**To:** design team. **Subject:** tracked utility carrier, kick-off

Municipal crews and estates need a narrow diesel carrier on rubber tracks, led by a driver on foot. It takes tools and mains power to places where a van can't go. We plan 40 a year.

**Work**
- Carry 100 kg, including the customer's load platform. That has a 25 mm hinge bar in front, two keepers 900 mm apart at the rear, and a floor 40 mm above our frame. The floor may lie at most 750 mm above ground.
- Do 4 km/h on the level. Climb and hold on 20 degrees, loaded.
- Turn about within a clear circle of 2.6 m.
- Give 3 kW at 230 V while parked.
- Run 5 hours at full engine power on one filling.
- Stow a tool roll 100 mm thick, 850 mm long, 10 kg.
- Light the way ahead.
- Let a 100 kg person stand at the rear to look over the load.

**Limits**
- At most 800 kg empty, with at most 20 kPa mean ground pressure when loaded.
- Pass a 1.2 m gate. For the van: 2.4 m long, 2.0 m high.
- At least 75 mm ground clearance.
- Mud, rain, stones, and knocks from gateposts.

**Safety**
- It stops when the driver lets go.
- Emergency stops to ISO 13850, one of them within reach of a helper beside the machine.

**Money**
- Build cost below EUR 24,000. Tooling for this product below EUR 10,000 in total.

We are a small builder of municipal and farm machines with our own machining, sheet, tube and welding shops. The usual outside firms offer castings, forgings, mouldings, pressings, gears, rubber, electronics and finishing, and hydraulics come from catalogues.

---

## What the limits mean in newtons

I size at the limits: 800 kg empty plus 100 kg of load, 8.83 kN in all.

- **Climb:** 8.83 kN × sin 20° plus 8 % rolling drag gives 3.7 kN at the tracks.
- **Turn on the spot:** with friction 0.7, 0.7 × 8.83 kN × 1.188 m / 4 = 1.84 kN m. On a 750 mm track gauge, with drag, that is 2.8 kN per track.
- **Ridge:** one wheel per side carries everything, doubled for shock: 8.8 kN on a wheel.
- **Frame:** the whole payload, 1 kN, on one side rail.

## How wide a track

The end wheels stand 1,188 mm apart. At 900 kg, a 180 mm track presses with 20.6 kPa and fails. A 200 mm track gives 18.6 kPa. I take a stock 200 × 72 track of 44 links.

## Where the engine can stand

Under the load frame, the engine would make the shortest machine. But its rocker cover reaches 805 mm above ground, over the 750 mm allowed for the platform's floor. So the engine stands behind the frame, in a tower that also carries the control table. The low bay under the frame takes pumps, generator, tanks and battery. The frame's top lies at 630 mm and the platform's floor at 670 mm, which clears the fuel cap at 654 mm.

The wheel motors go in the nose, where their weight helps to balance the engine. The track tensioners are then at the rear, open to a spanner.

## Turning in 2.6 m

| Drive | Result |
|---|---|
| Gearbox with steering clutches | Cheapest, but it pivots about a stopped track and sweeps 2.67 m. Loses |
| One pump, two throttling valves | Turns on the spot, but heats its oil and needs extra valves to hold back downhill. Loses |
| Two variable pumps, each in a closed loop with a wheel motor | Turns on the spot in 2.29 m and holds back through the loop. Chosen |

Each 7 cm³ pump feeds a 250 cm³ orbital motor that carries its sprocket directly.

| At each sprocket (126 mm radius) | Needs | Has |
|---|---|---|
| 20° climb | 232 N m | 250 N m rated, at full stroke |
| Spot turn | 353 N m | 470 N m at the 140 bar relief, up to half stroke |

Full steer swings a pump 8.6° of its 20°, so a spot turn stays below half stroke. The sprocket sits on a 1:10 taper. Its M12 bolt pulls with 60 kN, which holds 690 N m by friction (coefficient 0.12).

The two motors are the same catalogue item facing opposite ways. That saves a handed pair, so the pumps' levers point opposite ways instead.

## Wheels that meet stones

Four twin wheels a side, 212 mm across, run on rigid axles. At 4 km/h I leave out suspension. Two 6205 bearings sit on a 25 mm seat. On a ridge the axle sees 8.8 kN × 42 mm / 1,534 mm³ = 241 MPa where that seat begins. This is past the yield of S235, so the axles are 42CrMo4.

The track beam is 60 × 120 × 4.5 tube. Its rear half also guides the idler's slider, which saves a separate tensioner housing. A die spring caged at 5.6 kN lets the idler give 30 mm. A nut behind the rear plate sets the sag.

## Mains power from the same engine

A separate engine-driven generator would add a second engine to buy and service. The cost aim speaks against it. A 4 cm³ gear pump behind the drive pumps gives 14.4 l/min to a hydraulic generator. At 70 % efficiency, 3 kW needs 179 bar, and the relief is at 210. The generator valve opens only with the parking brake set.

## One hand drives, and letting go stops

Two levers would occupy both hands. One T-handle in a gimbal works both pumps through push-pull cables: pushing drives, leaning steers. The pumps' springs (3 N m each) centre it, so it needs about 6 N m / 0.21 m = 28 N plus cable friction. In neutral the brake valve closes and the motors' spring brakes apply. A latching red button sits on the table, and a red-sheathed cord from the mast works a second latching switch for a helper. The switch lid is painted yellow as the button's ground. A bare steel cord and a black lid would miss ISO 13850.

## Pieces, materials, processes

Ten thousand euros of tooling rules out press dies and moulds for the big pieces.

| Pieces | Material | Process, and what it asks |
|---|---|---|
| Beams, load frame, bumper, tower | S235 tube | Sawn, bumper and hoop bent, then welded; sleeves where bolts would crush a tube |
| Hull, deck, brackets, panels | S235 sheet and plate | Laser cut, some folded; few thicknesses |
| Wheel dishes, 640 a year | S235, 3.42 mm | Spun over one chuck; round, generous radius |
| Hubs, caps, spacers | S235, free-cutting steel | Turned; hub seats bored after welding |
| Stub axles, sprocket washers | 42CrMo4 | Turned, zinc plated |
| Sprockets, idlers, 80 each a year | Ductile iron | Sand cast; 2° draft, stock on turned faces |
| Sliders | S235 bar | Sawn and drilled, zinc plated |
| Tanks | Aluminium 5052 | Laser cut, folded, TIG welded; bare inside without rust |
| Bell housing | Aluminium 6061 | Turned from bar; no casting pattern at 40 a year |

Bought: engine, pumps, motors, generator, tracks, bearings, valves, lamps, switches and fittings.

## Hoses and cables

The motor hoses run inside the hull in twin clamps, out of reach of stones, and bend at 90 mm. They pass the deck through a trimmed window. The suction line's narrowest bore is 21 mm, so its 21.6 l/min flows at 1 m/s. The bay loom follows the tower post, the rails and the left guard.

## Building and servicing it

1. Weld and coat the chassis, frame and tower. Clamp in the hull's hoses.
2. Fit wheels, caged springs and idlers, then motors, sprockets and tracks. Close the belly.
3. Fit generator, tanks, filter, cooler and battery, then load frame and tower.
4. Slide engine and pumps in as one unit from the rear; the pumps pass between the tower posts, 210 mm apart.
5. Fit mast and exhaust, connect, fill, set neutral and test every stop.

The track is adjusted from behind. The switch lid lifts off with four screws. The hull's hose clamps are reached by taking off the belly plate.

## Check against the brief

| Target | Verdict |
|---|---|
| 100 kg | Met for strength: 156 MPa in the foot plate under the middle post, against a yield of 235 MPa, with all the load on one rail, or shared by both and doubled for shock. Fatigue of the foot's weld is still to be worked out |
| Platform | Met: hooks for a 25 mm bar, latches 900 mm apart, floor at 670 mm |
| 4 km/h | To be tested: 84 × 60 × 11 × 0.072 m = 3,992 m an hour, so there is no margin. If it runs slower, the pumps must grow or the motors shrink |
| 20° climb | Met: 232 of 250 N m at full stroke, and up to 470 N m below half stroke |
| 20° hold | To be tested: the brakes must hold 190 N m each, which the motors' order must name |
| 2.6 m circle | Met: 2.29 m |
| 3 kW | To be tested: the efficiency is assumed. Below 60 %, the 210 bar relief opens first and the gear pump must be larger |
| 5 hours | Met by calculation: 13.9 l usable / 2.45 l/h = 5.7 h, at 280 g/kWh |
| Tool roll | Met: 114 mm bore, 968 mm to the pin |
| Light | Two 55 W lamps; to be tested at night |
| Person at rear | Met: 981 N × 265 mm / 2,480 mm³ = 105 MPa in the step's tube, against a yield of 235 MPa |
| 800 kg, 20 kPa | Met: 709 kg, 16.7 kPa loaded |
| Gate and van | Met: 1,010 wide from the exhaust's tail to the left hook's handle, 2,098 long, 1,756 high |
| 75 mm clearance | Met: 86 mm at the nose |
| Mud, rain, stones, knocks | To be tested, with the belly as the weak place. In a steady push against a post, the bumper's corner sees 184 MPa, against a yield of 235 MPa |
| Stops when let go | Circuit provided; stopping distance to be tested |
| ISO 13850 | Not shown yet: button and cord switch are ordered to it, the cord is red and the lid under the button is yellow, but the stop circuit must also reach performance level c, which has to be calculated |
| Cost, tooling | Not costed; quotes must show both sums before release. Shared engine, catalogue drives, like motors, spinning and laser work serve them |

**Weak spots still open**
- At relief pressure, if the ground grips, the track loads the idler with 7.5 kN and it yields 15 mm. If the track jumps teeth in a test of this, the spring must be caged tighter, which leaves the idler less than 30 mm to give: it is already the strongest grade, and a thicker one doesn't fit the beam.
- The same pull against a post at the bumper's outer edge, where gateposts strike, brings its 55 × 8 tube to 7.5 kN × 300 mm / 12,200 mm³ = 184 MPa. A 3 mm wall would save about 9 kg, but it would see 372 MPa there and bend. That is for a steady push; a knock at 4 km/h hits harder (809 kg carry 500 J), so the bend must be worked out and is still to be tested.
- The 3 mm belly plate will dent on a stump. It needs thicker plate or skid bars, unless the buyer, whom I have yet to ask, can live with dents.
- The exhaust has no bellows. It relies on a rubber buffer while the engine shakes. Fatigue at its flange must be calculated; if that fails, bellows go in.

design.py (build123d, millimetres) builds the pieces and their assembly, and ends with product, the parts list, where each made piece names the folder of its shop programs. Its other words: bodies: what moves as one, the first standing still; joins: how the copies of a body hold; joints: a tree, each at 0 in the pose drawn; stops: copies that meet at the end of a range; couples: gears, screws, belts and cables; followers: pushed along until they touch; rolls: how it runs on the floor; springs: their two ends; cables: drawn only; order: each copy with the way it comes from, and how far; show: about six seconds of the product at work; along: threaded on before the wire is fixed; carries: the load of its use; yearly: how many are made in a year; spec: the ratings, loads, sizes and flows of such a product; drives: what moves each axis; tools: tool points with their payload. Part 1 of 6:

FILE: design.py
"""Walk-behind tracked diesel carrier with hydrostatic drive. x points forward, y to the left; x = 0 lies midway between the road wheels."""

import math

from build123d import *


RIGHT, LEFT = SIDES = (-1, 1)

# Stock: sheet and plate; square tube as (width, height, wall, corner radius); round tube as (diameter, wall)
MESH_T, THIN, SHEET, STOUT, PLATE, HEAVY, THICK, SLAB = 0.91, 1.9, 3.04, 4.76, 6.35, 9.53, 12.7, 25.4
BEAM_TUBE, CROSS_TUBE, FRAME_TUBE, TOWER_TUBE = (60, 120, 4.5, 9), (60, 60, 4, 7), (40, 40, 3, 5), (30, 30, 3, 4)
CRUSH_TUBE = (14, 2.5)
FRAME, TOWER = FRAME_TUBE[0], TOWER_TUBE[0]
CLEAR = {3: 3.4, 4: 4.5, 5: 5.5, 6: 6.6, 8: 9, 10: 11, 12: 13.5, 20: 22}  # clearance holes by thread
RIVET_HOLE, RIVET_HEAD, RIVET_DEEP = 9, 0.6, 11.2  # blind rivet nut M6, as set
LUG = 40  # tapped lugs behind thin walls
PANEL_HOLE = 22.3  # IEC 60947-5-1 switches

# Tracks
TRACK_W, TRACK_Y, LINKS = 200, 375, 44
BELT_R, BELT_T, CORD_R = 116, 20, 126  # round the end wheels: inside face, thickness, steel cords
LUG_H, LUG_FOOT, LUG_TOP, LUG_BEVEL = 16, 44, 28, 14
HORN_H, HORN_IN, HORN_OUT = 22, 15, 25  # guide horns, from the track's middle
WINDOW_L, SAG = 40, 14
AXIS_Z = BELT_R + BELT_T + LUG_H
SPROCKET_X, IDLER_X = 612, -576

# Road wheels. Sizes along an axle count outward from its shoulder.
WHEEL_D, WHEEL_PITCH, TWIN_GAP = 212, 226, 54
WHEEL_X = [WHEEL_PITCH * (k - 1.5) for k in range(4)]
WHEEL_Z = BELT_T + LUG_H + WHEEL_D / 2
DISH_T, DISH_H, DISH_R = 3.42, 46, 8
HUB_D, HUB_BAND, HUB_FROM, HUB_TO = 75, 80, 52, 168
BEARING_ID, BEARING_OD, BEARING_W = 25, 52, 15  # 6205-2RS
BEARING_AT = (64, 123)
SEAL_D, SEAL_W = 35, 7  # DIN 3760 lip seal 35 x 52 x 7
CIRCLIP_D, CIRCLIP_T, GROOVE_W = 55, 2, 2.15  # DIN 472
HUB_SEAT, AXLE_SEAT = BEARING_OD - 0.02, BEARING_ID - 0.01  # M7 in the turning hub, g6 on the standing axle
CAP_BORE, CAP_D, CAP_H, CAP_PLUG, CAP_WALL = 46, 56, 16, 8, 3
SLEEVE_D, SLEEVE_L, SHANK_D, AXLE_COLLAR, AXLE_WASHER_T = 48, 68, 35, 43, 12
AXLE_FROM, AXLE_TO, SPACER_D, WHEEL_WASHER_T = -108, 168, 32, 6

# Sprocket and idler
TEETH, TOOTH_R, TOOTH_W, RIM_IN_R = 11, 133, 22, 94
SPOKES, SPOKE_W, SPOKE_T = 4, 36, 18
SHAFT_D, SHAFT_TAPER, KEY_W, KEY_TO, DRAW_GAP = 35, 0.1, 10, 20.8, 3  # motor shaft with 1:10 taper and DIN 6885 key
BOSS_D, BOSS_FROM, BOSS_TO = 70, -33, 17  # sprocket's hub, from the track's middle
END_WASHER_D, END_WASHER_T, LOCK_WASHER_T = 54, 8, 2.5
IDLER_HUB_D, IDLER_WEB, IDLER_RIM_R, IDLER_HOLES, IDLER_HOLE_D, IDLER_HOLE_R = 80, 14, 98, 7, 36, 70
DRAFT = 2

# Chassis
HULL_Y, HULL_REAR, HULL_FRONT, HULL_TOP = 265, -745, 750, 300
DECK_Z = HULL_TOP + HEAVY
BEAM_Y, BEAM_FROM, BEAM_TO, BEAM_LOW = HULL_Y - BEAM_TUBE[0] / 2, 0, 500, WHEEL_Z - 40
BEAM_Z, BEAM_HIGH = BEAM_LOW + BEAM_TUBE[1] / 2, BEAM_LOW + BEAM_TUBE[1]
GUIDE_FROM = HULL_REAR + HEAVY
AXLE_Y = BEAM_Y + SLEEVE_L / 2
CROSS_X = (-WHEEL_PITCH, 0, WHEEL_PITCH)
NOSE_R, NOSE_LOW = 10, 86
BELLY_BOLTS = [(x, side * (HULL_Y - BEAM_TUBE[0] - LUG / 2)) for side in SIDES for x in (-690, -390, -60, 165, 400)]
MOTOR_PILOT, MOTOR_BOLTS, MOTOR_FLANGE = 98, (116, 80), 16
MOTOR_PORTS, MOTOR_BRAKE_PORT, MOTOR_CABLE, MOTOR_BACK = (-125, -165), -85, -103, -190
DECK_WINDOWS, WINDOW_R = ((-425, -110, 56), (575, 700, 120)), 20  # from, to, half width; hoses pass here
TYPE_PLATE, TYPE_PLATE_AT = (84, 34), (-45, 158)

# Hose runs in the hull, held by DIN 3015-3 twin clamps
BIG_CLAMP, SMALL_CLAMP, CLAMP_WIDE, CLAMP_COVER = (67, 37, 36), (53, 27, 29), 30, 5  # length, height, pitch of the bores
BAR_X, BAR_LOW = (60, 285), BEAM_HIGH - HEAVY  # two bars between the beams carry the lower clamps
LOOP_Y, BRAKE_Y, GENERATOR_Y, FUEL_Y = 114, 176, 40, 185  # middles of the pairs of lines
FUEL_CLAMPS_X, OIL_CLAMP_AT = (-290, 125, 460), (-160, 100)  # under the deck
FEED_Y, SPILL_Y = [FUEL_Y + way * SMALL_CLAMP[2] / 2 for way in SIDES]
FUEL_HOLES, OIL_HOLES = ((640, FEED_Y), (-480, FEED_Y), (590, SPILL_Y), (-510, SPILL_Y)), ((-450, 130), (76, 98), (114, 98))
FUEL_GROMMET, OIL_GROMMET = (20, 13, HEAVY), (28, 19, HEAVY)  # hole, bore, panel

# Track tensioner, inside the idler guide. A die spring ahead of the slider is caged on a rod at 5.6 kN, and yields 30 mm (9.4 kN) to a stone or a blow.
# A self-locking nut behind the rear plate draws rod, spring and slider back and sets the sag; the spring's square front seat keeps the rod from turning with it.
SLIDER, SLIDER_REAR, SLIDER_FRONT = (50, 110, 5), 145, 160
TAKE_UP, SLACKEN, RECOIL, SLOT_W = 10, 50, 30, 48
ROD_Z, ROD_PITCH, ROD_L, POCKET_D = 192, 2.5, 735, 36
SPRING_D, SPRING_BORE, SPRING_FREE, SPRING_L = 50, 25, 305, 261  # ISO 10243
SEAT_T, SPRING_BOLTS = 8, (65, 35)
ROD_GUIDE, ROD_GUIDE_T = 48, 19.05
NIPPLES_X, NIPPLE_Z = (-630, -470), 205

# Rear step
STEP_Y, STEP_REAR, STEP_Z = 400, -1010, 233
RING_D, RING_ROD, RING_X, RING_Z = 96, 12, -812, 280

# Load frame
RAIL_Y, RAIL_REAR, RAIL_FRONT, RAIL_Z = 452, -370, 730, 610
RAIL_LOW, RAIL_OUT = RAIL_Z - FRAME / 2, RAIL_Y + FRAME / 2
POST_Y, MID_X = 177, -70
FOOT, FOOT_BOLTS = (110, 50), 38
FOOT_Z = DECK_Z + HEAVY
STRIP_SCREWS = (-322, 178, 678)
PAD_W, PAD_LOW, PAD_BOLTS, PAD_BOLT_Z = 104, 222, 36, 250
BUMPER, BUMPER_R = (55, 8), 85
BUMPER_X, BUMPER_Y, BUMPER_Z, BUMPER_BACK, BUMPER_CURL, BUMPER_TAIL = 1060, 470, 345, 712, 65, 100
STAY_FROM = HULL_FRONT + PLATE
BRACE_Z, BRACE_ANGLE = 252, 30
EYE_ROD, EYE_REACH, EYE_R = 14, 150, 80
HOOK_Y, HOOK_FROM, HOOK_TO, HOOK_H, HOOK_HORN, HOOK_HOLE = 410, 680, 818, 60, 18, (712, -34)
HOOK_NOTCH_X, HOOK_NOTCH_D, HOOK_NOTCH_DEEP = 768, 27, 45  # for a hinge bar of 25
PLUNGER_Z, PLUNGER_DEEP, PLUNGER_STROKE, PLUNGER_PITCH = RAIL_LOW - 12, 40, 20, 1.5
RAIL_BLOCK_X, POST_SCREW_Z = -330, 536
LAMP_Y, LAMP_Z, LAMP_BAR_Z, LAMP_BAR_H = 90, 490, 564, 40
LATCH_Y, LATCH_SCREWS, LATCH_PLATE = 450, (575, 505), (44, 130)
PANEL_FROM, PANEL_TO, PANEL_LOW, PANEL_SCREWS = -365, 246, 362, (-300, -60, 180)
FLANGE_W, RETURN_W, PANEL_TOP = 38, 14, RAIL_LOW - RIVET_HEAD
BOX_FROM, BOX_TO, BOX_DEEP, BOX_SLOPE, BOX_SCREWS = 254, 585, 115, 38, (320, 520)
DOOR_TOP, DOOR_R, DOOR_T, DOOR_INSET, DOOR_PLAY, DOOR_LIP = 560, 12, 2.66, 18, 0.5, 4
DOOR_PIVOT_Z, DOOR_CATCH_Z, DOOR_SHOULDER, CATCH_STROKE, CATCH_PITCH = 509, 378, (8, 4), 5, 0.75
GUARD_FROM, GUARD_TO, GUARD_LOW, GUARD_SCREWS, GUARD_HOLE, GUARD_PITCH = 0, 520, 430, (60, 460), 12, 18
STOW, STOW_FROM, STOW_TO, STOW_Z = (120, 3), -48, 962, 435
CLAMP_BOSS, CLAMP_OFFSET, CLAMP_W = 76, 38, 26
STOW_Y = -(POST_Y + FRAME / 2 + CLAMP_BOSS)
STOW_SLOT, STOW_PIN_X, STOW_PIN_D = (95, 14), 926, 12

# Power unit. It sits in the tower with the pumps in the bay
MOUNT_D, MOUNT_H, FOOT_T = 50, 30, 12
CRANK_H = 165
CRANK_Z, ENGINE_X = DECK_Z + MOUNT_H + CRANK_H, -445
ENGINE_MOUNTS = [(ENGINE_X - x, side * 135) for x in (50, 220) for side in SIDES]
BELL_L, BELL_D, BELL_FLANGE, BELL_FLANGE_T, BELL_PCD, ENGINE_PILOT = 100, 130, 166, 12, 148, 110
PUMP_PILOT, PUMP_BOLTS = 82.55, 106.4  # SAE A two-bolt flange
PUMP_X = ENGINE_X + BELL_L
PUMP_HALF_W, PUMP_HALF_H, PUMP_L = 42, 55, 320
SWASH_AT, SWASH_ARM, SWASH_SWING = ((215, 68), (95, 58)), 47, 20  # right and left track: the lever's place along the pump, and its height
SWASH_BRACKET = -64
LOOP_PORTS, AUX_PORT = (170, 210, 70, 110), 290
PUMP_INLET, PUMP_DRAIN, PUMP_END_BOLTS = (-8, -2), (26, 22), ((-25, -43), (25, -43))  # (y, z) in its end face
BRACKET_REACH, BRACKET_W = 30, 76
PUMP_MOUNT = (PUMP_X + PUMP_L + BRACKET_REACH, 0)
GENERATOR_AT, GENERATOR_D, GENERATOR_L, GENERATOR_H = (85, -55), 230, 415, 122
GENERATOR_MOUNTS = [(GENERATOR_AT[0] + x, GENERATOR_AT[1] + side * 85) for x in (-30, GENERATOR_L + 35) for side in SIDES]
BATTERY, BATTERY_AT = (207, 175, 175), (-238, -172)  # EN 50342 case LB1
STRAP_W, STRAP_T, STRAP_R, STRAP_BOLTS, TRAY_H = 30, 2, 3, 122, 22
BATTERY_Z, FOAM_T, FOAM_SQUEEZED = DECK_Z + THIN, 10, 6.5
EARTH_HOLES = ((-25, -85), (-545, -205))  # generator, engine
FILTER_AT, COOLER_AT, FEED_PUMP_AT, RETURN_Z = (98, 175), (-12, 194), (FUEL_HOLES[0][0], 218), 495
FILTER_BOLTS, COOLER_BOLTS, FEED_PUMP_BOLTS = ((-20, 68), (20, 68)), ((64, -46), (64, 46)), ((48, -20), (48, 20))

# Tanks as (rear, front, right, left, top)
OIL_TANK, FUEL_TANK = (-346, -180, 74, 262, 630), (156, 520, 98, 262, 587)
OIL_STEP, OIL_EARS, BAFFLE_TOP = (-100, 505), ((-60, 67), (-60, 243)), 465  # front and top of the oil tank's lower part
TANK_R, TANK_LIP, TANK_INSET = 8, 26, 4
NECK_D, NECK_BORE, NECK_H, FUEL_NECK = 48, 36, 36, (345, 185)  # tapped M36
PORT_PITCH = 1.5  # of the tanks' threads
SUCTION, RETURN, SMALL = (25, 21, 35), (13, 10, 19), (8, 4, 13)  # spigot, its bore, hose
PRESSURE_R, RETURN_R = 90, 70  # least bend radii of the DN12 hoses: SAE 100R17 for 210 bar, and EN 854 2TE for the returns
SPIGOT_L, SPIGOT_FOOT = 30, 6
BIG_BOSS, SMALL_BOSS, BOSS_OUT = (NECK_D, NECK_BORE, 16), (24, 14, 12), 2  # diameter, thread, length
# Ports as (y, z) in an end wall or (x, z) in the left one
STRAINER_AT, COOLED_AT, CASE_DRAIN_AT, BRAKE_DRAIN_AT = (108, 345), (246, 400), (108, 438), (203, 540)
OIL_FILLER_AT, SIGHT_GLASS_AT, OIL_DRAIN_AT = (-295, 572), (-225, 520), (-262, 330)
COCK_AT, SPILL_AT, FUEL_DRAIN_AT, COCK_L = (FEED_PUMP_AT[1], 332), (SPILL_Y, 555), (480, 330), 30

# Tower
TOWER_X, TOWER_Y = RAIL_REAR - (FRAME + TOWER) / 2, 120
BACK_X, BACK_Y = -660, 345
OUTRIGGER_FROM, OUTRIGGER_TO, OUTRIGGER_FOOT = 212, 380, 235
OUTRIGGER_TOP = FOOT_Z + TOWER
TABLE_Y, TABLE_Z, TABLE_REAR, TABLE_END = 400, 1095, -775, -890
TABLE_LOW, TABLE_HIGH = TABLE_Z - TOWER / 2, TABLE_Z + TOWER / 2
TOP_Z = TABLE_HIGH + SHEET
GRIP_D, GRIP_STEM, GRIP_OUT, GRIP_IN = 26, 23, 115, 35
HOOP, HOOP_R, HOOP_X, HOOP_Y, HOOP_H, HOOP_LEAN, HOOP_IN = (33.7, 2.6), 75, -693, 334, 315, 13, 30
MAST_AT, MAST_POST, MAST_POST_TOP = (-446, 340), (48, 3), 1290
MAST, MAST_TOP, MAST_ARM_Z = (55, 2.5), 1750, 1625  # top and arm
MAST_ON = (MAST_AT[0], MAST_AT[1] - (MAST[0] - 2 * MAST[1] - MAST_POST[0]) / 2)  # its bolts draw it against the post
COLLAR_D, COLLAR_H, COLLAR_Z, COLLAR_SCREWS = 67, 46, (1128, 1218), (8, 38)
MAST_RING, MAST_RING_Z = (36, 6), 1536
PEG_X, PEG_L, SPARE_HOLES = -425, 35, ((-748, -374), (-692, -374))
TIE_Z = 838
PULLEY_AT, ANCHOR_AT, CORD_SWITCH_AT = (-580, 296), (-558, 296), (-528, 290)
VALVE_PLATE_X, VALVE_PLATE = -500, (-100, 110, 915)  # right, left, lower edge
AUX_VALVE_AT, BRAKE_VALVE_AT, JUNCTION_AT, VALVE_DEEP, VALVE_SCREWS = (46, 1020), (28, 950), (-66, 1040), 55, 16
ISOLATOR_X, ISOLATOR_AT, ISOLATOR_D, ISOLATOR_FLANGE = -455, (268, 1040), 36, 30
THROTTLE_AT, THROTTLE_H, THROTTLE_SCREWS, THROTTLE_CABLE = (-712, 18), 46, 42, (-625, 0)
LEVER_AT, LEVER_SWING, LEVER_SCREWS = (-485, 162, 950), 30, (-25, 40)
LOOM_D, TIES_Y, POST_TIES_Z = 10, (-52, 18, 69), (668, 811, 1035)
REAR_TIES_Y, FRONT_TIES_Y, GUARD_TIES_X, CONNECTOR_X = (-73, 300), (345, 385), (80, 260, 440), -118
WRAP_AT, WRAP_H = (-405, -18, 655), 45
TABLE_GROMMET, PLATE_GROMMET = (14, 7, SHEET), (20, 13, STOUT)  # hole, bore, panel

# T-handle and its gimbal
CONTROL_Y, CONTROL_W, CONTROL_FROM, CONTROL_TO, CONTROL_LOW = -205, 150, -600, -428, 1004
CONTROL_LIP, CONTROL_SCREWS = 22, (-580, -455)
PIVOT_X, PIVOT_Z, GIMBAL, GIMBAL_L = -492, 1075, 30, 141.6
STEM, STEM_L, STEM_LEAN = (25, 2), 198, 18
T_BAR, T_BAR_L = (32, 2), 150
HANDLE_HUB_L, HUB_ROOM, PIN_D, PIN_SEAT, PIN_L = 39.2, 40, 10, 6.5, 50
HANDLE_X = PIVOT_X - (GIMBAL + HUB_ROOM) / 2
BALL_OUT, BALL_SHANK = 9, 22  # angle joint DIN 71802 C8
CABLE_REACH, CABLE_SPREAD = SWASH_ARM, GIMBAL / 2 + SHEET + BALL_OUT
CABLE_X = PIVOT_X + CABLE_REACH - 1.5
PIVOT_BUSH = (12, 4, 18)  # diameter, length, flange
DRIVE_SWING, REVERSE_SWING, STEER_SWING = SWASH_SWING, 12, 15  # 4 km/h ahead, 2.4 km/h toward the driver

# Switch box and relay board
SWITCH_BOX, SWITCH_BOX_AT, LID, LID_SCREWS = (160, 74, 97), (-528, -347), (208, 86), (92, 22)
GASKET_W, GASKET_T, LID_GAP = 8, 2.4, 1.6  # washers under the lid set the squeeze
LID_Z = TOP_Z + SHEET + LID_GAP
LID_TOP = LID_Z + SHEET
BOARD, BOARD_HOLES, STANDOFF_H = (112, 66, 1.6), (104, 58), 8
BOARD_PLUGS = {"J1": ((-44, -25), (5.08, 0), 8), "J2": ((-44, 25), (5.08, 0), 11), "J3": ((45, 19.25), (0, -3.5), 12)}  # engine, trunk, panel: pin 1, step, pins
BOARD_OFFSET, GLANDS, GLAND_D, TRUNK_D = 16, ((-60, -17), (-60, 17)), 20, 12.5
STOP_AT, KEY_AT = [(x, SWITCH_BOX_AT[1]) for x in (-588, -550)]
TOGGLES_AT, PILOTS_AT = [[(x, SWITCH_BOX_AT[1] + side * 15) for side in SIDES] for x in (-508, -478)]

# Exhaust, in one plane across the machine: corners of its centre line as (y, z)
EXHAUST, EXHAUST_R, EXHAUST_X = (42, 2), 63, -570
EXHAUST_PATH = [(-80, 775), (-80, 905), (-246, 905), (-442, 778), (-442, 425), (-497, 398)]
FLANGE_BOLTS, FLANGE_GASKET_T = 36, 2
MESH_D, MESH_WRAP, MESH_HOLE, MESH_PITCH = 80, 270, 9, 13
MESH_LOW, MESH_UP = 266, 205  # lengths from the mitre
HANGER_Z, BUFFER = 490, 20


# ---------------------------------------------------------------- features that many pieces share
LOW = (Align.CENTER, Align.CENTER, Align.MIN)
UP, DOWN, AHEAD, BACK, TO_LEFT, TO_RIGHT = (0, 0, 1), (0, 0, -1), (1, 0, 0), (-1, 0, 0), (0, 1, 0), (0, -1, 0)


def sin(degrees):
    return math.sin(math.radians(degrees))


def cos(degrees):
    return math.cos(math.radians(degrees))


def tan(degrees):
    return math.tan(math.radians(degrees))


def block(x0, x1, y0, y1, z0, z1, r=0, about=None, mode=Mode.ADD):
    """A box between limits; r rounds its edges along one axis, or all of them."""
    box = Solid.make_box(x1 - x0, y1 - y0, z1 - z0, Plane((x0, y0, z0)))
    add(box.fillet(r, box.edges().filter_by(about) if about else box.edges()) if r else box, mode=mode)


def peg(d, start, way, length, mode=Mode.ADD):
    add(Solid.make_cylinder(d / 2, length, Plane(start, z_dir=way)), mode=mode)


def drill(d, starts, way, depth):
    add([Solid.make_cylinder(d / 2, depth, Plane(start, z_dir=way)) for start in starts], mode=Mode.SUBTRACT)


def hexagon(flats, start, way, length, mode=Mode.ADD):
    with BuildSketch(Plane(start, z_dir=way)) as outline:
        RegularPolygon(flats / 2, 6, major_radius=False)
    extrude(outline.sketch, amount=length, mode=mode)


def turned(profile):
    """A round piece about z from its half section, given as (diameter, z)."""
    with BuildPart() as part:
        with BuildSketch(Plane.XZ):
            Polygon(*[(d / 2, z) for d, z in profile], align=None)
        revolve(axis=Axis.Z)
    return part.part


def bush(outer, bore, length, edge=0.5):
    return turned([(bore + 2 * edge, 0), (outer - 2 * edge, 0), (outer, edge), (outer, length - edge), (outer - 2 * edge, length),
                   (bore + 2 * edge, length), (bore, length - edge), (bore, edge)])


def tube(section, length, mitres=(0, 0)):
    """A sawn length of square or round tube along x, from 0. A mitre moves its end by tan(angle) x y."""
    w = section[0]
    with BuildPart() as part:
        with BuildSketch(Plane.YZ.offset(-2 * w)):
            if len(section) == 2:
                Circle(w / 2)
                Circle(w / 2 - section[1], mode=Mode.SUBTRACT)
            else:
                _, h, wall, r = section
                RectangleRounded(w, h, r)
                RectangleRounded(w - 2 * wall, h - 2 * wall, r - wall, mode=Mode.SUBTRACT)
        extrude(amount=length + 4 * w)
        split(bisect_by=Plane((0, 0, 0), z_dir=(1, -tan(mitres[0]), 0)))
        split(bisect_by=Plane((length, 0, 0), z_dir=(-1, tan(mitres[1]), 0)))
    return part.part


def bent(d, wall, corners, radius):
    """Tube, or rod if wall is 0, bent to one radius at each corner of a line."""
    with BuildPart() as part:
        with BuildLine():
            FilletPolyline(*corners, radius=radius)
        with BuildSketch(Plane(corners[0], z_dir=Vector(corners[1]) - Vector(corners[0]))):
            Circle(d / 2)
            if wall:
                Circle(d / 2 - wall, mode=Mode.SUBTRACT)
        sweep()
    return part.part


def fold(plane, corners, t, r, span):
    """Folded sheet: corners is one face's line in the plane, the metal lies to its left, r is the inside radius, span runs along the plane's normal."""
    points = [Vector(*c) for c in corners]
    ways = [(b - a).normalized() for a, b in zip(points, points[1:])]
    lefts = [Vector(-w.Y, w.X) for w in ways]
    shifts = [lefts[0], *[(a + b) / (1 + a.dot(b)) for a, b in zip(lefts, lefts[1:])], lefts[-1]]
    others = [p + s * t for p, s in zip(points, shifts)]
    with BuildPart() as part:
        with BuildSketch(plane.offset(span[0])) as section:
            Polygon(*[(p.X, p.Y) for p in points + others[::-1]], align=None)
            for k in range(1, len(points) - 1):
                inside, outside = (others[k], points[k]) if ways[k - 1].cross(ways[k]).Z > 0 else (points[k], others[k])
                fillet(section.vertices().sort_by_distance(outside)[0], r + t)
                fillet(section.vertices().sort_by_distance(inside)[0], r)
        extrude(amount=span[1] - span[0], dir=plane.z_dir)
    return part.part


SIDE_VIEW = Plane((0, 0, 0), x_dir=(1, 0, 0), z_dir=(0, -1, 0))  # draws (x, z); its normal points to the right
END_VIEW = Plane.YZ  # draws (y, z); its normal points forward


def plate(x0, x1, y0, y1, t, r=0, holes=()):
    """A flat plate on z = 0 with round holes, given as (diameter, x, y)."""
    with BuildPart() as part:
        with BuildSketch():
            with Locations(((x0 + x1) / 2, (y0 + y1) / 2)):
                RectangleRounded(x1 - x0, y1 - y0, r) if r else Rectangle(x1 - x0, y1 - y0)
            for d, x, y in holes:
                with Locations((x, y)):
                    Circle(d / 2, mode=Mode.SUBTRACT)
        extrude(amount=t)
    return part.part


def around(x, y):
    return [(a * x, b * y) for a in SIDES for b in SIDES]


# ---------------------------------------------------------------- standard parts
def make_cap_screw(d, length):  # ISO 4762
    head, key = {5: (8.5, 4), 6: (10, 5), 8: (13, 6), 10: (16, 8), 12: (18, 10)}[d]
    with BuildPart() as screw:
        add(turned([(0, -length), (d - 1.2, -length), (d, 0.6 - length), (d, 0), (head, 0), (head, 0.9 * d), (head - 0.18 * d, d), (0, d)]))
        hexagon(key, (0, 0, d), DOWN, 0.55 * d, Mode.SUBTRACT)
    return screw.part


def make_button_screw(d, length):  # ISO 7380
    head, high, key = {3: (5.7, 1.65, 2), 4: (7.6, 2.2, 2.5), 6: (10.5, 3.3, 4)}[d]
    with BuildPart() as screw:
        with BuildSketch(Plane.XZ):
            with BuildLine():
                Polyline((0.24 * head, high), (0, high), (0, -length), (0.4 * d, -length), (d / 2, 0.1 * d - length), (d / 2, 0), (head / 2, 0), (head / 2, 0.15 * high))
                RadiusArc((head / 2, 0.15 * high), (0.24 * head, high), -0.6 * head)
            make_face()
        revolve(axis=Axis.Z)
        hexagon(key, (0, 0, high), DOWN, 0.6 * high, Mode.SUBTRACT)
    return screw.part


def make_hex_bolt(d, length):  # ISO 4017
    flats, high = {8: (13, 5.3), 10: (16, 6.4), 12: (18, 7.5)}[d]
    with BuildPart() as bolt:
        hexagon(flats, (0, 0, 0), UP, high)
        add(turned([(0, -length), (d - 1.2, -length), (d, 0.6 - length), (d, 0), (0, 0)]))
    return bolt.part


NUTS = {5: (8, 4.7, 1.5), 6: (10, 5.2, 1.8), 8: (13, 6.8, 2.4), 10: (16, 8.4, 3), 16: (24, 14.8, 4.8), 20: (30, 18, 6)}  # flats, height, insert


def make_nut(d, insert=False, thin=False):  # ISO 4032; ISO 7040 with its nylon insert; ISO 4035 if thin
    flats, high, collar = NUTS[d]
    high = d / 2 if thin else high
    with BuildPart() as nut:
        hexagon(flats, (0, 0, 0), UP, high)
        add(turned([(0, 0), (flats, 0), (1.16 * flats, 0.064 * flats), (1.16 * flats, high - 0.064 * flats), (flats, high), (0, high)]), mode=Mode.INTERSECT)
        if insert:
            add(turned([(0, high), (0.94 * flats, high), (0.8 * flats, high + collar), (0, high + collar)]))
        Hole(d / 2)
    return nut.part


def make_washer(d):  # ISO 7089
    bore, outer, t = {6: (6.4, 12, 1.6), 10: (10.5, 20, 2)}[d]
    return turned([(bore, 0), (outer, 0), (outer, t), (bore, t)])


def make_bearing_inner_ring():
    return turned([(BEARING_ID, 0), (33.6, 0), (33.6, BEARING_W), (BEARING_ID, BEARING_W)])


def make_bearing_outer_ring():
    return turned([(34.2, 0), (BEARING_OD - 0.6, 0), (BEARING_OD, 0.3), (BEARING_OD, BEARING_W - 0.3), (BEARING_OD - 0.6, BEARING_W), (34.2, BEARING_W)])


def make_lip_seal():
    return turned([(BEARING_OD - 1.2, 0), (BEARING_OD, 0.7), (BEARING_OD, SEAL_W), (47.5, SEAL_W), (47.5, 2), (39.5, 2), (39.5, 6.6), (38, 6.6), (SEAL_D, 5), (38, 2), (38, 0)])


def make_circlip():
    with BuildPart() as ring:
        with BuildSketch():
            Circle(CIRCLIP_D / 2)
            with Locations((0, -1)):
                Circle(CIRCLIP_D / 2 - 3.8, mode=Mode.SUBTRACT)
            with Locations((0, -23.5)):
                Rectangle(18, 6)
            Circle(CIRCLIP_D / 2, mode=Mode.INTERSECT)
            Rectangle(7.6, CIRCLIP_D, align=(Align.CENTER, Align.MAX), mode=Mode.SUBTRACT)
            with Locations((-6.3, -23), (6.3, -23)):
                Circle(1.25, mode=Mode.SUBTRACT)
        extrude(amount=CIRCLIP_T)
    return ring.part


def make_rivet_nut():
    """Its head lies on z = 0; the collar that setting folds behind the wall is left off"""
    return turned([(7.2, RIVET_HEAD), (9.9, RIVET_HEAD), (9.9, 0), (RIVET_HOLE, 0), (RIVET_HOLE, -RIVET_DEEP), (6, -RIVET_DEEP), (6, 6.5 - RIVET_DEEP), (7.2, 6.5 - RIVET_DEEP)])


def make_earth_lug():
    with BuildPart() as lug:
        with BuildSketch():
            SlotCenterPoint((3.5, 0), (7, 0), 13)
            Circle(4.2, mode=Mode.SUBTRACT)
        extrude(amount=2)
        peg(7.5, (12, 0, 3.75), AHEAD, 11.5)
    return lug.part


def make_lock_washer(d):  # a pair of wedge washers, DIN 25201
    return bush(*{8: (13.5, 8.7), 12: (19.5, 13)}[d], LOCK_WASHER_T, 0.2)


def make_grease_nipple():  # DIN 71412 A, M6
    with BuildPart() as nipple:
        add(turned([(0, -4), (6, -4), (6, 3), (4, 5), (4, 6), (6.5, 8), (4, 11), (0, 11)]))
        hexagon(7, (0, 0, 0), UP, 3)
    return nipple.part


def make_weld_nut():  # DIN 929, M6
    with BuildPart() as nut:
        hexagon(11, (0, 0, 0), UP, 5)
        Hole(3)
    return nut.part


def make_hose_clamp(size, bores):
    """Both halves and the cover plate of a twin clamp, drawn in one."""
    length, high, pitch = size
    with BuildPart() as clamp:
        block(-CLAMP_WIDE / 2, CLAMP_WIDE / 2, -length / 2, length / 2, 0, high + CLAMP_COVER, 4, Axis.Z)
        for way, d in zip(SIDES, bores):
            drill(d, [(-CLAMP_WIDE / 2, way * pitch / 2, high / 2)], AHEAD, CLAMP_WIDE)
        drill(CLEAR[8], [(0, 0, 0)], UP, high + CLAMP_COVER)
    return clamp.part


def make_cable_tie(w, h, r):
    """About y, round a tube or bar of that section and the loom under it."""
    loom = -(h + LOOM_D) / 2
    with BuildPart() as tie:
        for grow, mode in ((1.2, Mode.ADD), (0, Mode.SUBTRACT)):
            with BuildSketch(SIDE_VIEW):
                RectangleRounded(w + 2 * grow, h + 2 * grow, r + grow)
                with Locations((0, loom)):
                    Circle(LOOM_D / 2 + grow)
                make_hull()
            extrude(amount=2.4, both=True, mode=mode)
        block(-4, 4, -4, 4, loom - LOOM_D / 2 - 6, loom - LOOM_D / 2 - 0.5)
    return tie.part


def make_tube_plug(d, wall):
    """A domed, hollow rubber plug; the tube's end lies on z = 0. The bore bends its three ribs by 0.7 mm."""
    bore, skin = d - 2 * wall, 1.5
    with BuildPart() as plug:
        Cylinder(d / 2, 6, align=LOW)
        fillet(plug.edges().sort_by(Axis.Z)[-1], 5)
        peg(bore - 3, (0, 0, 0), DOWN, 12)
        for k in range(3):
            peg(bore + 1.4, (0, 0, -3 - 3.5 * k), DOWN, 0.9)
        drill(bore - 3 - 2 * skin, [(0, 0, 6 - skin)], DOWN, 18)
    return plug.part


def make_grommet(hole, bore, t):
    """The panel lies in its groove, from z = 0 to t."""
    lip = hole + 2.4
    return turned([(bore, -3), (hole, -3), (lip, -1.5), (lip, 0), (hole, 0), (hole, t), (lip, t), (lip, t + 1.5), (hole, t + 3), (bore, t + 3)])


def make_edge_trim(start, end, half):
    """A rubber channel round a window of the deck"""
    with BuildPart() as trim:
        block(start - 6, end + 6, -half - 6, half + 6, -2, HEAVY + 2, WINDOW_R + 6, Axis.Z)
        block(start - 7, end + 7, -half - 7, half + 7, 0, HEAVY, mode=Mode.SUBTRACT)
        block(start, end, -half, half, 0, HEAVY, WINDOW_R, Axis.Z)
        block(start + 2, end - 2, 2 - half, half - 2, -2, HEAVY + 2, WINDOW_R - 2, Axis.Z, Mode.SUBTRACT)
    return trim.part


# ---------------------------------------------------------------- tracks and wheels
SPAN = SPROCKET_X - IDLER_X
SAG_R = SPAN ** 2 / 8 / SAG  # from the middle of the upper run's arc to each end wheel's axis
SAG_ANGLE = math.degrees(math.asin(SPAN / 2 / SAG_R))


def track_line(r):
    """The loop at r from the end wheels' axes, seen from the right, about its middle; it begins under the sprocket."""
    a, touch = SPAN / 2, (SPAN / 2 - r * sin(SAG_ANGLE), r * cos(SAG_ANGLE))
    with BuildLine() as loop:
        ThreePointArc((a, -r), (a + r, 0), touch)
        RadiusArc(touch, (-touch[0], touch[1]), SAG_R - r)
        ThreePointArc((-touch[0], touch[1]), (-a - r, 0), (-a, -r))
        Line((-a, -r), (a, -r))
    return loop.edges()


def link_places(shift=0):
    """A frame on the steel cords at each link: x runs along the track, z points out of the loop."""
    edges, places = track_line(CORD_R), []
    pitch = sum(e.length for e in edges) / LINKS
    for k in range(LINKS):
        s = (k + shift) * pitch
        for edge in edges:
            if s <= edge.length:
                break
            s -= edge.length
        p, t = edge.position_at(s / edge.length), edge.tangent_at(s / edge.length)
        places.append(Location(Plane((p.X, 0, p.Y), x_dir=(-t.X, 0, -t.Y), z_dir=(t.Y, 0, -t.X))))
    return places


def tread_bar(y0, y1):
    face = BELT_R + BELT_T - CORD_R
    with BuildPart() as bar:
        with BuildSketch(Plane.XY.offset(face - 4)):
            with Locations((0, (y0 + y1) / 2)):
                Rectangle(LUG_FOOT, abs(y1 - y0))
        with BuildSketch(Plane.XY.offset(face + LUG_H)):
            with Locations((0, (y0 + y1 - math.copysign(LUG_BEVEL - 4, y1)) / 2)):
                Rectangle(LUG_TOP, abs(y1 - y0) - LUG_BEVEL - 4)
        loft(ruled=True)
    return bar.part


def guide_horn(side):
    face = BELT_R - CORD_R
    with BuildPart() as horn:
        with BuildSketch(SIDE_VIEW.offset(side * (HORN_IN + HORN_OUT) / 2)):
            Polygon((-14, face + 3), (-6, face - HORN_H), (6, face - HORN_H), (14, face + 3), align=None)
        extrude(amount=(HORN_OUT - HORN_IN) / 2, both=True)
    return horn.part


def make_track():
    """Endless rubber belt on steel cords: long and short tread bars in turn, guide horns on each link, a window for a tooth between links."""
    links, edge = link_places(), TRACK_W / 2 - 1
    long_bars, short_bars = ({side: tread_bar(side * (HORN_IN + 1), side * reach) for side in SIDES} for reach in (edge, 0.72 * edge))
    horns, window = [guide_horn(side) for side in SIDES], Solid.make_box(WINDOW_L, 2 * HORN_IN - 2, 40, Plane((-WINDOW_L / 2, 1 - HORN_IN, -20)))
    outside, inside = (Face(Wire(track_line(r))) for r in (BELT_R + BELT_T, BELT_R))
    with BuildPart() as track:
        with BuildSketch(SIDE_VIEW):
            add(outside)
            add(inside, mode=Mode.SUBTRACT)
        extrude(amount=TRACK_W / 2, both=True)
        add([place * window for place in link_places(0.5)], mode=Mode.SUBTRACT)
        add([place * (long_bars if (k % 2 == 0) == (side > 0) else short_bars)[side] for k, place in enumerate(links) for side in SIDES]
            + [place * horn for place in links for horn in horns])
    return track.part


TWIN_AT = TRACK_Y - AXLE_Y  # the track's middle, along a road wheel's axle


def hub_bore(shift=0):
    """From the cap's end to the seal's: cap seat, shoulder, one seat for both bearings and the seal, circlip groove."""
    shoulder, groove = BEARING_AT[1] + BEARING_W, BEARING_AT[0]
    return [(d, z + shift) for d, z in [
        (CAP_BORE + 2, HUB_TO), (CAP_BORE, HUB_TO - 1), (CAP_BORE, shoulder), (HUB_SEAT, shoulder), (HUB_SEAT, groove), (CIRCLIP_D, groove),
        (CIRCLIP_D, groove - GROOVE_W), (HUB_SEAT, groove - GROOVE_W), (HUB_SEAT, HUB_FROM + 1.5), (HUB_SEAT + 1, HUB_FROM)]]


def make_wheel_hub():
    a, b = TWIN_AT - TWIN_GAP / 2, TWIN_AT + TWIN_GAP / 2  # the dishes stop on the band between
    return turned([(HUB_D - 2, HUB_FROM), (HUB_D, HUB_FROM + 1), (HUB_D, a), (HUB_BAND, a), (HUB_BAND, b), (HUB_D, b), (HUB_D, HUB_TO - 3), (HUB_D - 6, HUB_TO), *hub_bore()])


def make_wheel_dish():
    with BuildPart() as dish:
        Cylinder(WHEEL_D / 2, DISH_H, align=LOW)
        fillet(dish.edges().sort_by(Axis.Z)[0], DISH_R + DISH_T)
        offset(amount=-DISH_T, openings=dish.faces().sort_by(Axis.Z)[-1])
        Hole(HUB_D / 2 + 0.2)
    return dish.part


def make_stub_axle():  # M20 inboard, M16 outboard, each with a relief
    inner, outer, land, shank = 3 - SLEEVE_L, BEARING_AT[1] + BEARING_W - 1, BEARING_AT[0] - 2, SHANK_D - 0.2
    return turned([(0, AXLE_FROM), (16, AXLE_FROM), (20, AXLE_FROM + 2), (20, inner - 5), (16.4, inner - 5), (16.4, inner), (shank - 2, inner), (shank, inner + 1), (shank, 0),
                   (AXLE_COLLAR, 0), (AXLE_COLLAR, HUB_FROM - 8), (SEAL_D, HUB_FROM - 4), (SEAL_D, land - 3), (SPACER_D, land), (SPACER_D, BEARING_AT[0]), (AXLE_SEAT, BEARING_AT[0]),
                   (AXLE_SEAT, outer - 1), (23, outer), (13, outer), (13, outer + 3), (16, outer + 3), (16, AXLE_TO - 1.5), (13, AXLE_TO), (0, AXLE_TO)])


def make_axle_washer():
    return bush(AXLE_COLLAR, 21, AXLE_WASHER_T)


def make_bearing_spacer():
    return bush(SPACER_D, BEARING_ID + 0.4, BEARING_AT[1] - BEARING_AT[0] - BEARING_W)


def make_wheel_washer():
    """Covers the face of the 6205's inner ring, and centres on the axle's thread"""
    return bush(SPACER_D, 16.5, WHEEL_WASHER_T)


def make_hub_cap():
    """A screwdriver under its chamfer levers it off."""
    plug, room = CAP_BORE + 0.08, CAP_BORE - 2 * CAP_WALL
    return turned([(room, -CAP_PLUG), (plug - 1, -CAP_PLUG), (plug, 1.5 - CAP_PLUG), (plug, 0), (CAP_D - 3, 0), (CAP_D, 1.5), (CAP_D, CAP_H - 3), (CAP_D - 6, CAP_H), (0, CAP_H),
                   (0, CAP_H - CAP_WALL), (room, CAP_H - CAP_WALL)])


def drafted_window(outline, half):
    """What the sand forms through a cast wheel: narrowest at the parting."""
    with BuildPart() as sand:
        extrude(outline, amount=half, taper=-DRAFT)
        mirror(about=Plane.XY)
    return sand.part


def idler_casting(stock=0):
    """The idler as cast, about its parting; stock lies on the rim and the hub's ends."""
    low, high, rim, web = HUB_FROM - TWIN_AT - stock, HUB_TO - TWIN_AT + stock, TOOTH_W / 2, IDLER_WEB / 2
    tread, lean = BELT_R + stock, tan(DRAFT) * rim * bool(stock)
    with BuildPart() as idler:
        with BuildSketch(Plane.XZ) as section:
            Polygon((0, low), (IDLER_HUB_D / 2, low), (IDLER_HUB_D / 2 - low * tan(DRAFT), -web), (IDLER_RIM_R, -web), (IDLER_RIM_R + 4, -rim), (tread, -rim), (tread + lean, 0),
                    (tread, rim), (IDLER_RIM_R + 4, rim), (IDLER_RIM_R, web), (IDLER_HUB_D / 2 + high * tan(DRAFT), web), (IDLER_HUB_D / 2, high), (0, high), align=None)
            fillet([v for v in section.vertices() if abs(abs(v.Y) - web) < 0.01], 5)
        revolve(axis=Axis.Z)
        with PolarLocations(IDLER_HOLE_R, IDLER_HOLES):
            add(turned([(0, -rim), (IDLER_HOLE_D + 2, -rim), (IDLER_HOLE_D, 0), (IDLER_HOLE_D + 2, rim), (0, rim)]), mode=Mode.SUBTRACT)
    return idler.part


def make_idler():
    bore = hub_bore(-TWIN_AT)
    with BuildPart() as idler:
        add(idler_casting())
        add(turned([(0, bore[0][1]), *bore, (0, bore[-1][1])]), mode=Mode.SUBTRACT)
    return idler.part


def sprocket_casting(stock=0):
    """The sprocket as cast, about its parting: toothed rim, spokes and hub; stock lies on the hub's ends."""
    with BuildSketch() as teeth:
        Circle(BELT_R)
        with PolarLocations(0, TEETH):
            Polygon((BELT_R - 4, -19), (TOOTH_R, -8), (TOOTH_R, 8), (BELT_R - 4, 19), align=None)
        fillet(teeth.vertices(), 6)
    with BuildSketch() as windows:
        Circle(RIM_IN_R)
        Circle(BOSS_D / 2 + 12, mode=Mode.SUBTRACT)
        with PolarLocations(RIM_IN_R / 2, SPOKES):
            Rectangle(1.2 * RIM_IN_R, SPOKE_W, mode=Mode.SUBTRACT)
        fillet(windows.vertices(), 10)
    low, high, rim, web = BOSS_FROM - stock, BOSS_TO + stock, TOOTH_W / 2, SPOKE_T / 2
    with BuildPart() as sprocket:
        extrude(teeth.sketch, amount=rim, taper=DRAFT)
        mirror(about=Plane.XY)
        for side in SIDES:
            add(turned([(0, side * web), (2 * RIM_IN_R + 6, side * web), (2 * RIM_IN_R + 10, side * rim), (0, side * rim)]), mode=Mode.SUBTRACT)
        add(turned([(0, low), (BOSS_D, low), (BOSS_D + 2, -web - 3), (BOSS_D + 8, -web), (BOSS_D + 8, web), (BOSS_D + 2, web + 3), (BOSS_D, high), (0, high)]))
        add(drafted_window(windows.sketch, rim), mode=Mode.SUBTRACT)
    return sprocket.part


def taper_d(z):
    """The sprocket's bore at z."""
    return SHAFT_D - SHAFT_TAPER * (z - BOSS_FROM)


def make_sprocket():
    """Its bolt (grade 10.9, 120 N m) draws it on the taper with 60 kN, which holds 690 N m by friction; the key only backs that up."""
    with BuildPart() as sprocket:
        add(sprocket_casting())
        add(turned([(0, BOSS_FROM), (SHAFT_D + 2, BOSS_FROM), (taper_d(BOSS_FROM + 1), BOSS_FROM + 1), (taper_d(BOSS_TO), BOSS_TO), (0, BOSS_TO)]), mode=Mode.SUBTRACT)
        block(0, KEY_TO, -KEY_W / 2, KEY_W / 2, BOSS_FROM, BOSS_TO, mode=Mode.SUBTRACT)
    return sprocket.part


def make_sprocket_washer():
    return bush(END_WASHER_D, CLEAR[12], END_WASHER_T, 0.8)


SPROCKET_AT = TRACK_Y - HULL_Y  # the track's middle, from the motor's flange
MOTOR_HOLES = around(MOTOR_BOLTS[0] / 2, MOTOR_BOLTS[1] / 2)


def make_wheel_motor():
    """Orbital wheel motor with disc brake and tapered roller bearings."""
    with BuildPart() as motor:
        block(-72, 72, -60, 60, 0, MOTOR_FLANGE, 14, Axis.Z)
        add(turned([(0, MOTOR_BACK), (88, MOTOR_BACK), (96, -186), (96, -146), (92, -146), (92, -143), (96, -143), (96, -104), (90, -104), (90, -100), (96, -100),
                    (96, -14), (MOTOR_PILOT - 0.4, -12), (MOTOR_PILOT - 0.4, 0), (118, 0), (118, 50), (100, 60), (72, 60), (72, 70), (0, 70)]))
        drill(45.2, [(0, 0, 70)], DOWN, 60)
        drill(CLEAR[12], [(x, y, 0) for x, y in MOTOR_HOLES], UP, MOTOR_FLANGE)
        block(-50, -44, -20, 20, -182, -68, mode=Mode.SUBTRACT)  # port face
        drill(18, [(-44, 0, z) for z in MOTOR_PORTS], AHEAD, 16)
        drill(10, [(-44, 0, MOTOR_BRAKE_PORT)], AHEAD, 12)
        for x, y in around(24, 24):
            hexagon(14, (x, y, MOTOR_BACK), DOWN, 7)
        peg(18, (0, 0, MOTOR_BACK), DOWN, 12)  # this screw opens the brake for towing
        peg(10, (-44, 0, MOTOR_CABLE), BACK, 4)  # socket for the parking brake's cable
    return motor.part


def make_motor_shaft():
    hub, end = SPROCKET_AT + BOSS_FROM, SPROCKET_AT + BOSS_TO - DRAW_GAP
    tip = taper_d(BOSS_TO - DRAW_GAP)
    with BuildPart() as shaft:
        add(turned([(0, end), (0, 10.2), (45, 10.2), (45, hub - DRAW_GAP), (SHAFT_D, hub - DRAW_GAP), (SHAFT_D, hub), (tip + SHAFT_TAPER, end - 1), (tip - 2, end)]))
        block(0, KEY_TO - 0.3, -KEY_W / 2 + 0.02, KEY_W / 2 - 0.02, hub + 1, end - 1, 4.9, Axis.X)  # its key, A 10 x 8 x 45
        drill(12, [(0, 0, end)], DOWN, 30)
    return shaft.part


# ---------------------------------------------------------------- track tensioner
CAGE_NUTS_H = NUTS[20][1] + 10  # a nut and its thin lock nut
POCKET_DEEP = CAGE_NUTS_H + RECOIL - (POCKET_D - NUTS[20][0]) / 2 / tan(59)  # down to the drill's point


def make_slider():
    """The pocket's coned floor meets the cage's nuts at the end of the recoil."""
    with BuildPart() as slider:
        block(-SLIDER_REAR, SLIDER_FRONT, -SLIDER[0] / 2, SLIDER[0] / 2, -SLIDER[1] / 2, SLIDER[1] / 2, SLIDER[2], Axis.X)
        drill(SHANK_D, [(0, -SLIDER[0] / 2, AXIS_Z - BEAM_Z)], TO_LEFT, SLIDER[0])
        drill(CLEAR[20], [(-SLIDER_REAR, 0, ROD_Z - BEAM_Z)], AHEAD, SLIDER_REAR + SLIDER_FRONT)
        with Locations(Plane((SLIDER_FRONT, 0, ROD_Z - BEAM_Z), z_dir=BACK)):
            add(turned([(0, 0), (POCKET_D, 0), (POCKET_D, POCKET_DEEP), (0, POCKET_DEEP + POCKET_D / 2 / tan(59))]), mode=Mode.SUBTRACT)
    return slider.part


def make_slider_bush():
    """One on each side of the slider. They clear the edges of the guide's slots by 2.5, and meet only their ends."""
    return bush(AXLE_COLLAR, SHANK_D + 0.1, (SLEEVE_L - SLIDER[0]) / 2)


def make_spring_plate():
    """Closes the guide; the rod's outer nut bears on it. x points outward from the guide's middle."""
    half = BEAM_TUBE[1] / 2 - 5
    return plate(-SPRING_BOLTS[0] - 16, HULL_Y + 8 - BEAM_Y, -half, half, THICK, 6, [(21, 0, ROD_Z - BEAM_Z)] + [(CLEAR[8], -SPRING_BOLTS[0], way * SPRING_BOLTS[1]) for way in SIDES])


def make_tension_rod():
    return turned([(0, 0), (0, -ROD_L), (18.8, -ROD_L), (20, 0.6 - ROD_L), (20, 0)])


def make_recoil_spring():
    return turned([(SPRING_BORE, 0), (SPRING_D, 0), (SPRING_D, SPRING_L), (SPRING_BORE, SPRING_L)])


def make_spring_seat():
    return bush(SPRING_D - 2, 21, SEAT_T)


def make_rod_guide():
    """The spring's front seat, tapped M20 and locked on the rod by a nut (150 N m). It slides between the beam's walls but can't turn"""
    return plate(-ROD_GUIDE / 2, ROD_GUIDE / 2, -ROD_GUIDE / 2, ROD_GUIDE / 2, ROD_GUIDE_T, SLIDER[2], [(20, 0, 0)])


# ---------------------------------------------------------------- chassis
def make_screw_lug():
    return plate(-LUG / 2, LUG / 2, -LUG / 2, LUG / 2, THICK, 4, [(10, 0, 0)])

def beam(start, end):
    """A length of the track's beam, drilled for the sleeves of the road wheels that it carries."""
    with BuildPart() as part:
        add(tube(BEAM_TUBE, end - start))
        drill(SLEEVE_D, [(x - start, -BEAM_TUBE[0] / 2, WHEEL_Z - BEAM_Z) for x in WHEEL_X if start < x < end], TO_LEFT, BEAM_TUBE[0])
    return part.part


def make_track_beam():
    return beam(BEAM_FROM, BEAM_TO)


def make_axle_sleeve():
    return bush(SLEEVE_D - 0.3, SHANK_D + 0.1, SLEEVE_L, 0.8)


GUIDE_SLOT = (IDLER_X - TAKE_UP - GUIDE_FROM + (SLOT_W - AXLE_COLLAR) / 2, IDLER_X + SLACKEN - GUIDE_FROM - (SLOT_W - AXLE_COLLAR) / 2)  # its ends stop the axle


def make_idler_guide():
    """The beam's rear half. Nipples go in its outer wall, and the holes opposite let spent grease out"""
    with BuildPart() as guide:
        add(beam(GUIDE_FROM, BEAM_FROM))
        with BuildSketch(SIDE_VIEW):
            with Locations((sum(GUIDE_SLOT) / 2, AXIS_Z - BEAM_Z)):
                SlotCenterToCenter(GUIDE_SLOT[1] - GUIDE_SLOT[0], SLOT_W)
        extrude(amount=BEAM_TUBE[0], both=True, mode=Mode.SUBTRACT)
        drill(6, [(x - GUIDE_FROM, -BEAM_TUBE[0] / 2, NIPPLE_Z - BEAM_Z) for x in NIPPLES_X], TO_LEFT, BEAM_TUBE[0])
    return guide.part


def make_cross_member():
    return tube(CROSS_TUBE, 2 * BEAM_Y - BEAM_TUBE[0])


def make_clamp_bar():
    half = BEAM_Y - BEAM_TUBE[0] / 2
    return plate(-CLAMP_WIDE / 2, CLAMP_WIDE / 2, -half, half, HEAVY, 0, [(8, 0, y) for y in (-BRAKE_Y, -LOOP_Y, GENERATOR_Y, LOOP_Y, BRAKE_Y)])


def make_hull_side():
    return plate(GUIDE_FROM, BEAM_TO, BEAM_HIGH, HULL_TOP, PLATE)


def make_motor_plate():
    """Drawn about the motor's axis"""
    with BuildPart() as part:
        add(plate(BEAM_TO - SPROCKET_X, HULL_FRONT - PLATE - SPROCKET_X, NOSE_LOW + PLATE - AXIS_Z, HULL_TOP - AXIS_Z, THICK))
        fillet(part.edges().filter_by(Axis.Z).group_by(Axis.X)[-1].sort_by(Axis.Y)[0], NOSE_R + 0.5)
        drill(MOTOR_PILOT, [(0, 0, 0)], UP, THICK)
        drill(12, [(x, y, 0) for x, y in MOTOR_HOLES], UP, THICK)
    return part.part


def make_front_plate():
    """Folded under the motors."""
    with BuildPart() as part:
        add(fold(SIDE_VIEW, [(BEAM_TO, NOSE_LOW), (HULL_FRONT, NOSE_LOW), (HULL_FRONT, HULL_TOP)], PLATE, NOSE_R, (-HULL_Y, HULL_Y)))
        drill(CLEAR[10], [(HULL_FRONT, y, PAD_BOLT_Z) for y in PAD_HOLES], BACK, PLATE)
        drill(4, [(HULL_FRONT, TYPE_PLATE_AT[0] + y, TYPE_PLATE_AT[1]) for y in TYPE_PLATE_HOLES], BACK, PLATE)
    return part.part


def make_type_plate():
    w, h = TYPE_PLATE
    return plate(-w / 2, w / 2, -h / 2, h / 2, MESH_T, 2, [(CLEAR[4], y, 0) for y in TYPE_PLATE_HOLES])


SPRING_HOLES = [(side * (BEAM_Y - SPRING_BOLTS[0]), BEAM_Z + way * SPRING_BOLTS[1]) for side in SIDES for way in SIDES]


def make_rear_plate():
    """The sliders go in through its windows"""
    w, h = SLIDER[0] / 2 + 1, SLIDER[1] / 2 + 1
    with BuildPart() as part:
        add(plate(-HULL_Y - 8, HULL_Y + 8, BEAM_LOW - 8, HULL_TOP, HEAVY, 0, [(8, *p) for p in SPRING_HOLES]))
        for side in SIDES:
            block(side * BEAM_Y - w, side * BEAM_Y + w, BEAM_Z - h, BEAM_Z + h, 0, HEAVY, SLIDER[2], Axis.Z, Mode.SUBTRACT)
    return part.part


def tank_holes(tank):
    rear, front, right, left, _ = tank
    return [(x, y) for x in (rear - TANK_LIP / 2, front + TANK_LIP / 2) for y in (right + 16, left - 30)]


TYPE_PLATE_HOLES = [side * (TYPE_PLATE[0] / 2 - 7) for side in SIDES]
PAD_HOLES = [side * POST_Y + way * PAD_BOLTS for side in SIDES for way in SIDES]
FRAME_FEET = [(MID_X, side * POST_Y) for side in SIDES]  # these and the next lie across the machine
TOWER_FEET = [(TOWER_X, side * TOWER_Y) for side in SIDES]
OUTRIGGERS = [(BACK_X, RIGHT), (BACK_X, LEFT), (MAST_AT[0], LEFT)]
FOOT_HOLES = ([(x, y + way * FOOT_BOLTS) for x, y in FRAME_FEET + TOWER_FEET for way in SIDES]
              + [(x + way * FOOT_BOLTS, side * OUTRIGGER_FOOT) for x, side in OUTRIGGERS for way in SIDES])
STRAP_HOLES = [(BATTERY_AT[0] + way * STRAP_BOLTS, BATTERY_AT[1]) for way in SIDES]
UNIT_HOLES = [(x + dx, y + dy) for (x, y), bolts in ((COOLER_AT, COOLER_BOLTS), (FILTER_AT, FILTER_BOLTS), (FEED_PUMP_AT, FEED_PUMP_BOLTS)) for dx, dy in bolts]
TANK_HOLES = [*tank_holes(OIL_TANK)[:2], *OIL_EARS, *tank_holes(FUEL_TANK)]
FUEL_CLAMPS = [(x, FUEL_Y) for x in FUEL_CLAMPS_X]
MOUNTS = [*ENGINE_MOUNTS, *GENERATOR_MOUNTS, PUMP_MOUNT]


def make_deck():
    """The engine bed and the floor of the bay in one plate, drilled and tapped for all that stands on it"""
    holes = ([(CLEAR[10], *p) for p in MOUNTS] + [(8, *p) for p in (*FOOT_HOLES, *TANK_HOLES, *STRAP_HOLES, *UNIT_HOLES, *EARTH_HOLES, *FUEL_CLAMPS, OIL_CLAMP_AT)]
             + [(FUEL_GROMMET[0], *p) for p in FUEL_HOLES] + [(OIL_GROMMET[0], *p) for p in OIL_HOLES])
    with BuildPart() as deck:
        add(plate(HULL_REAR, HULL_FRONT, -HULL_Y, HULL_Y, HEAVY, 5, holes))
        for start, end, half in DECK_WINDOWS:
            block(start, end, -half, half, 0, HEAVY, WINDOW_R, Axis.Z, Mode.SUBTRACT)
    return deck.part


def make_belly_plate():  # with two drains
    holes = [(CLEAR[10], *p) for p in BELLY_BOLTS] + [(20, x, 0) for x in (-560, 380)]
    return plate(GUIDE_FROM + 8, BEAM_TO - 8, -HULL_Y + 8, HULL_Y - 8, SHEET, 10, holes)


def make_step_bar():
    return tube(TOWER_TUBE, 2 * STEP_Y - TOWER, (45, -45))


def make_step_side():
    return tube(TOWER_TUBE, HULL_REAR - STEP_REAR - TOWER, (45, -45))


def make_step_tread():
    """About its middle, with slots that shed mud."""
    a, b = (HULL_REAR - STEP_REAR) / 2 - 10, STEP_Y - 10
    with BuildPart() as tread:
        add(plate(-a, a, -b, b, SHEET, 8))
        with BuildSketch():
            with GridLocations(0, 60, 1, 11):
                SlotOverall(140, 20)
        extrude(amount=SHEET, mode=Mode.SUBTRACT)
    return tread.part


def make_weld_ring(d, rod):
    with BuildPart() as ring:
        Torus(d / 2, rod / 2)
    return ring.part


# ---------------------------------------------------------------- load frame, bumper and what hangs on them
CRUSH_HOLE = 14.29  # 9/16 inch drill


def make_frame_sleeve():
    """Welded through a tube and dressed flush, so that a bolt can't crush it"""
    return tube(CRUSH_TUBE, FRAME)


def make_tower_sleeve():
    return tube(CRUSH_TUBE, TOWER)


def make_rail_sleeve():
    """Welded through the rear rail and tapped, so that the tower's bolt needs no nut beside the oil tank"""
    return bush(CRUSH_TUBE[0], 8, FRAME)


def side_rail(side, screws):
    with BuildPart() as rail:
        add(tube(FRAME_TUBE, RAIL_FRONT - RAIL_REAR, (-45 * side, 45 * side)))
        drill(RIVET_HOLE, [(x - RAIL_REAR, side * FRAME / 2, 0) for x in STRIP_SCREWS], (0, -side, 0), FRAME_TUBE[2])
        drill(RIVET_HOLE, [(x - RAIL_REAR, 0, -FRAME / 2) for x in screws], UP, FRAME_TUBE[2])
    return rail.part


def make_right_rail():
    return side_rail(RIGHT, PANEL_SCREWS + BOX_SCREWS)


def make_left_rail():
    return side_rail(LEFT, GUARD_SCREWS)


def make_rail_block():
    return plate(-15, 15, -10, 10, THICK, 3)


def make_front_rail():
    return tube(FRAME_TUBE, 2 * RAIL_Y, (45, -45))


def make_rear_rail():
    with BuildPart() as rail:
        add(tube(FRAME_TUBE, 2 * RAIL_Y, (-45, 45)))
        drill(CRUSH_HOLE, [(RAIL_Y + side * TOWER_Y, -FRAME / 2, 0) for side in SIDES], TO_LEFT, FRAME)
    return rail.part


def frame_post(low, high, mitre):
    with BuildPart() as post:
        add(tube(FRAME_TUBE, high - low, (0, mitre)))
        drill(CRUSH_HOLE, [(STOW_Z - low, -FRAME / 2, 0)], TO_LEFT, FRAME)  # for the stowage tube's clamp
    return post.part


def make_front_post():
    with BuildPart() as post:
        add(frame_post(DECK_Z, RAIL_LOW, 0))
        drill(RIVET_HOLE, [(POST_SCREW_Z - DECK_Z, 0, FRAME / 2)], DOWN, FRAME_TUBE[2])
    return post.part


def make_middle_post():
    return frame_post(FOOT_Z, RAIL_Z, -45)


def make_rail_arm():
    return tube(FRAME_TUBE, RAIL_Y - FRAME / 2 - POST_Y, (-45, 0))


def make_foot_plate():  # the middle hole vents the post
    return plate(-FOOT[0] / 2, FOOT[0] / 2, -FOOT[1] / 2, FOOT[1] / 2, HEAVY, 6, [(CLEAR[8], x, 0) for x in (-FOOT_BOLTS, 0, FOOT_BOLTS)])
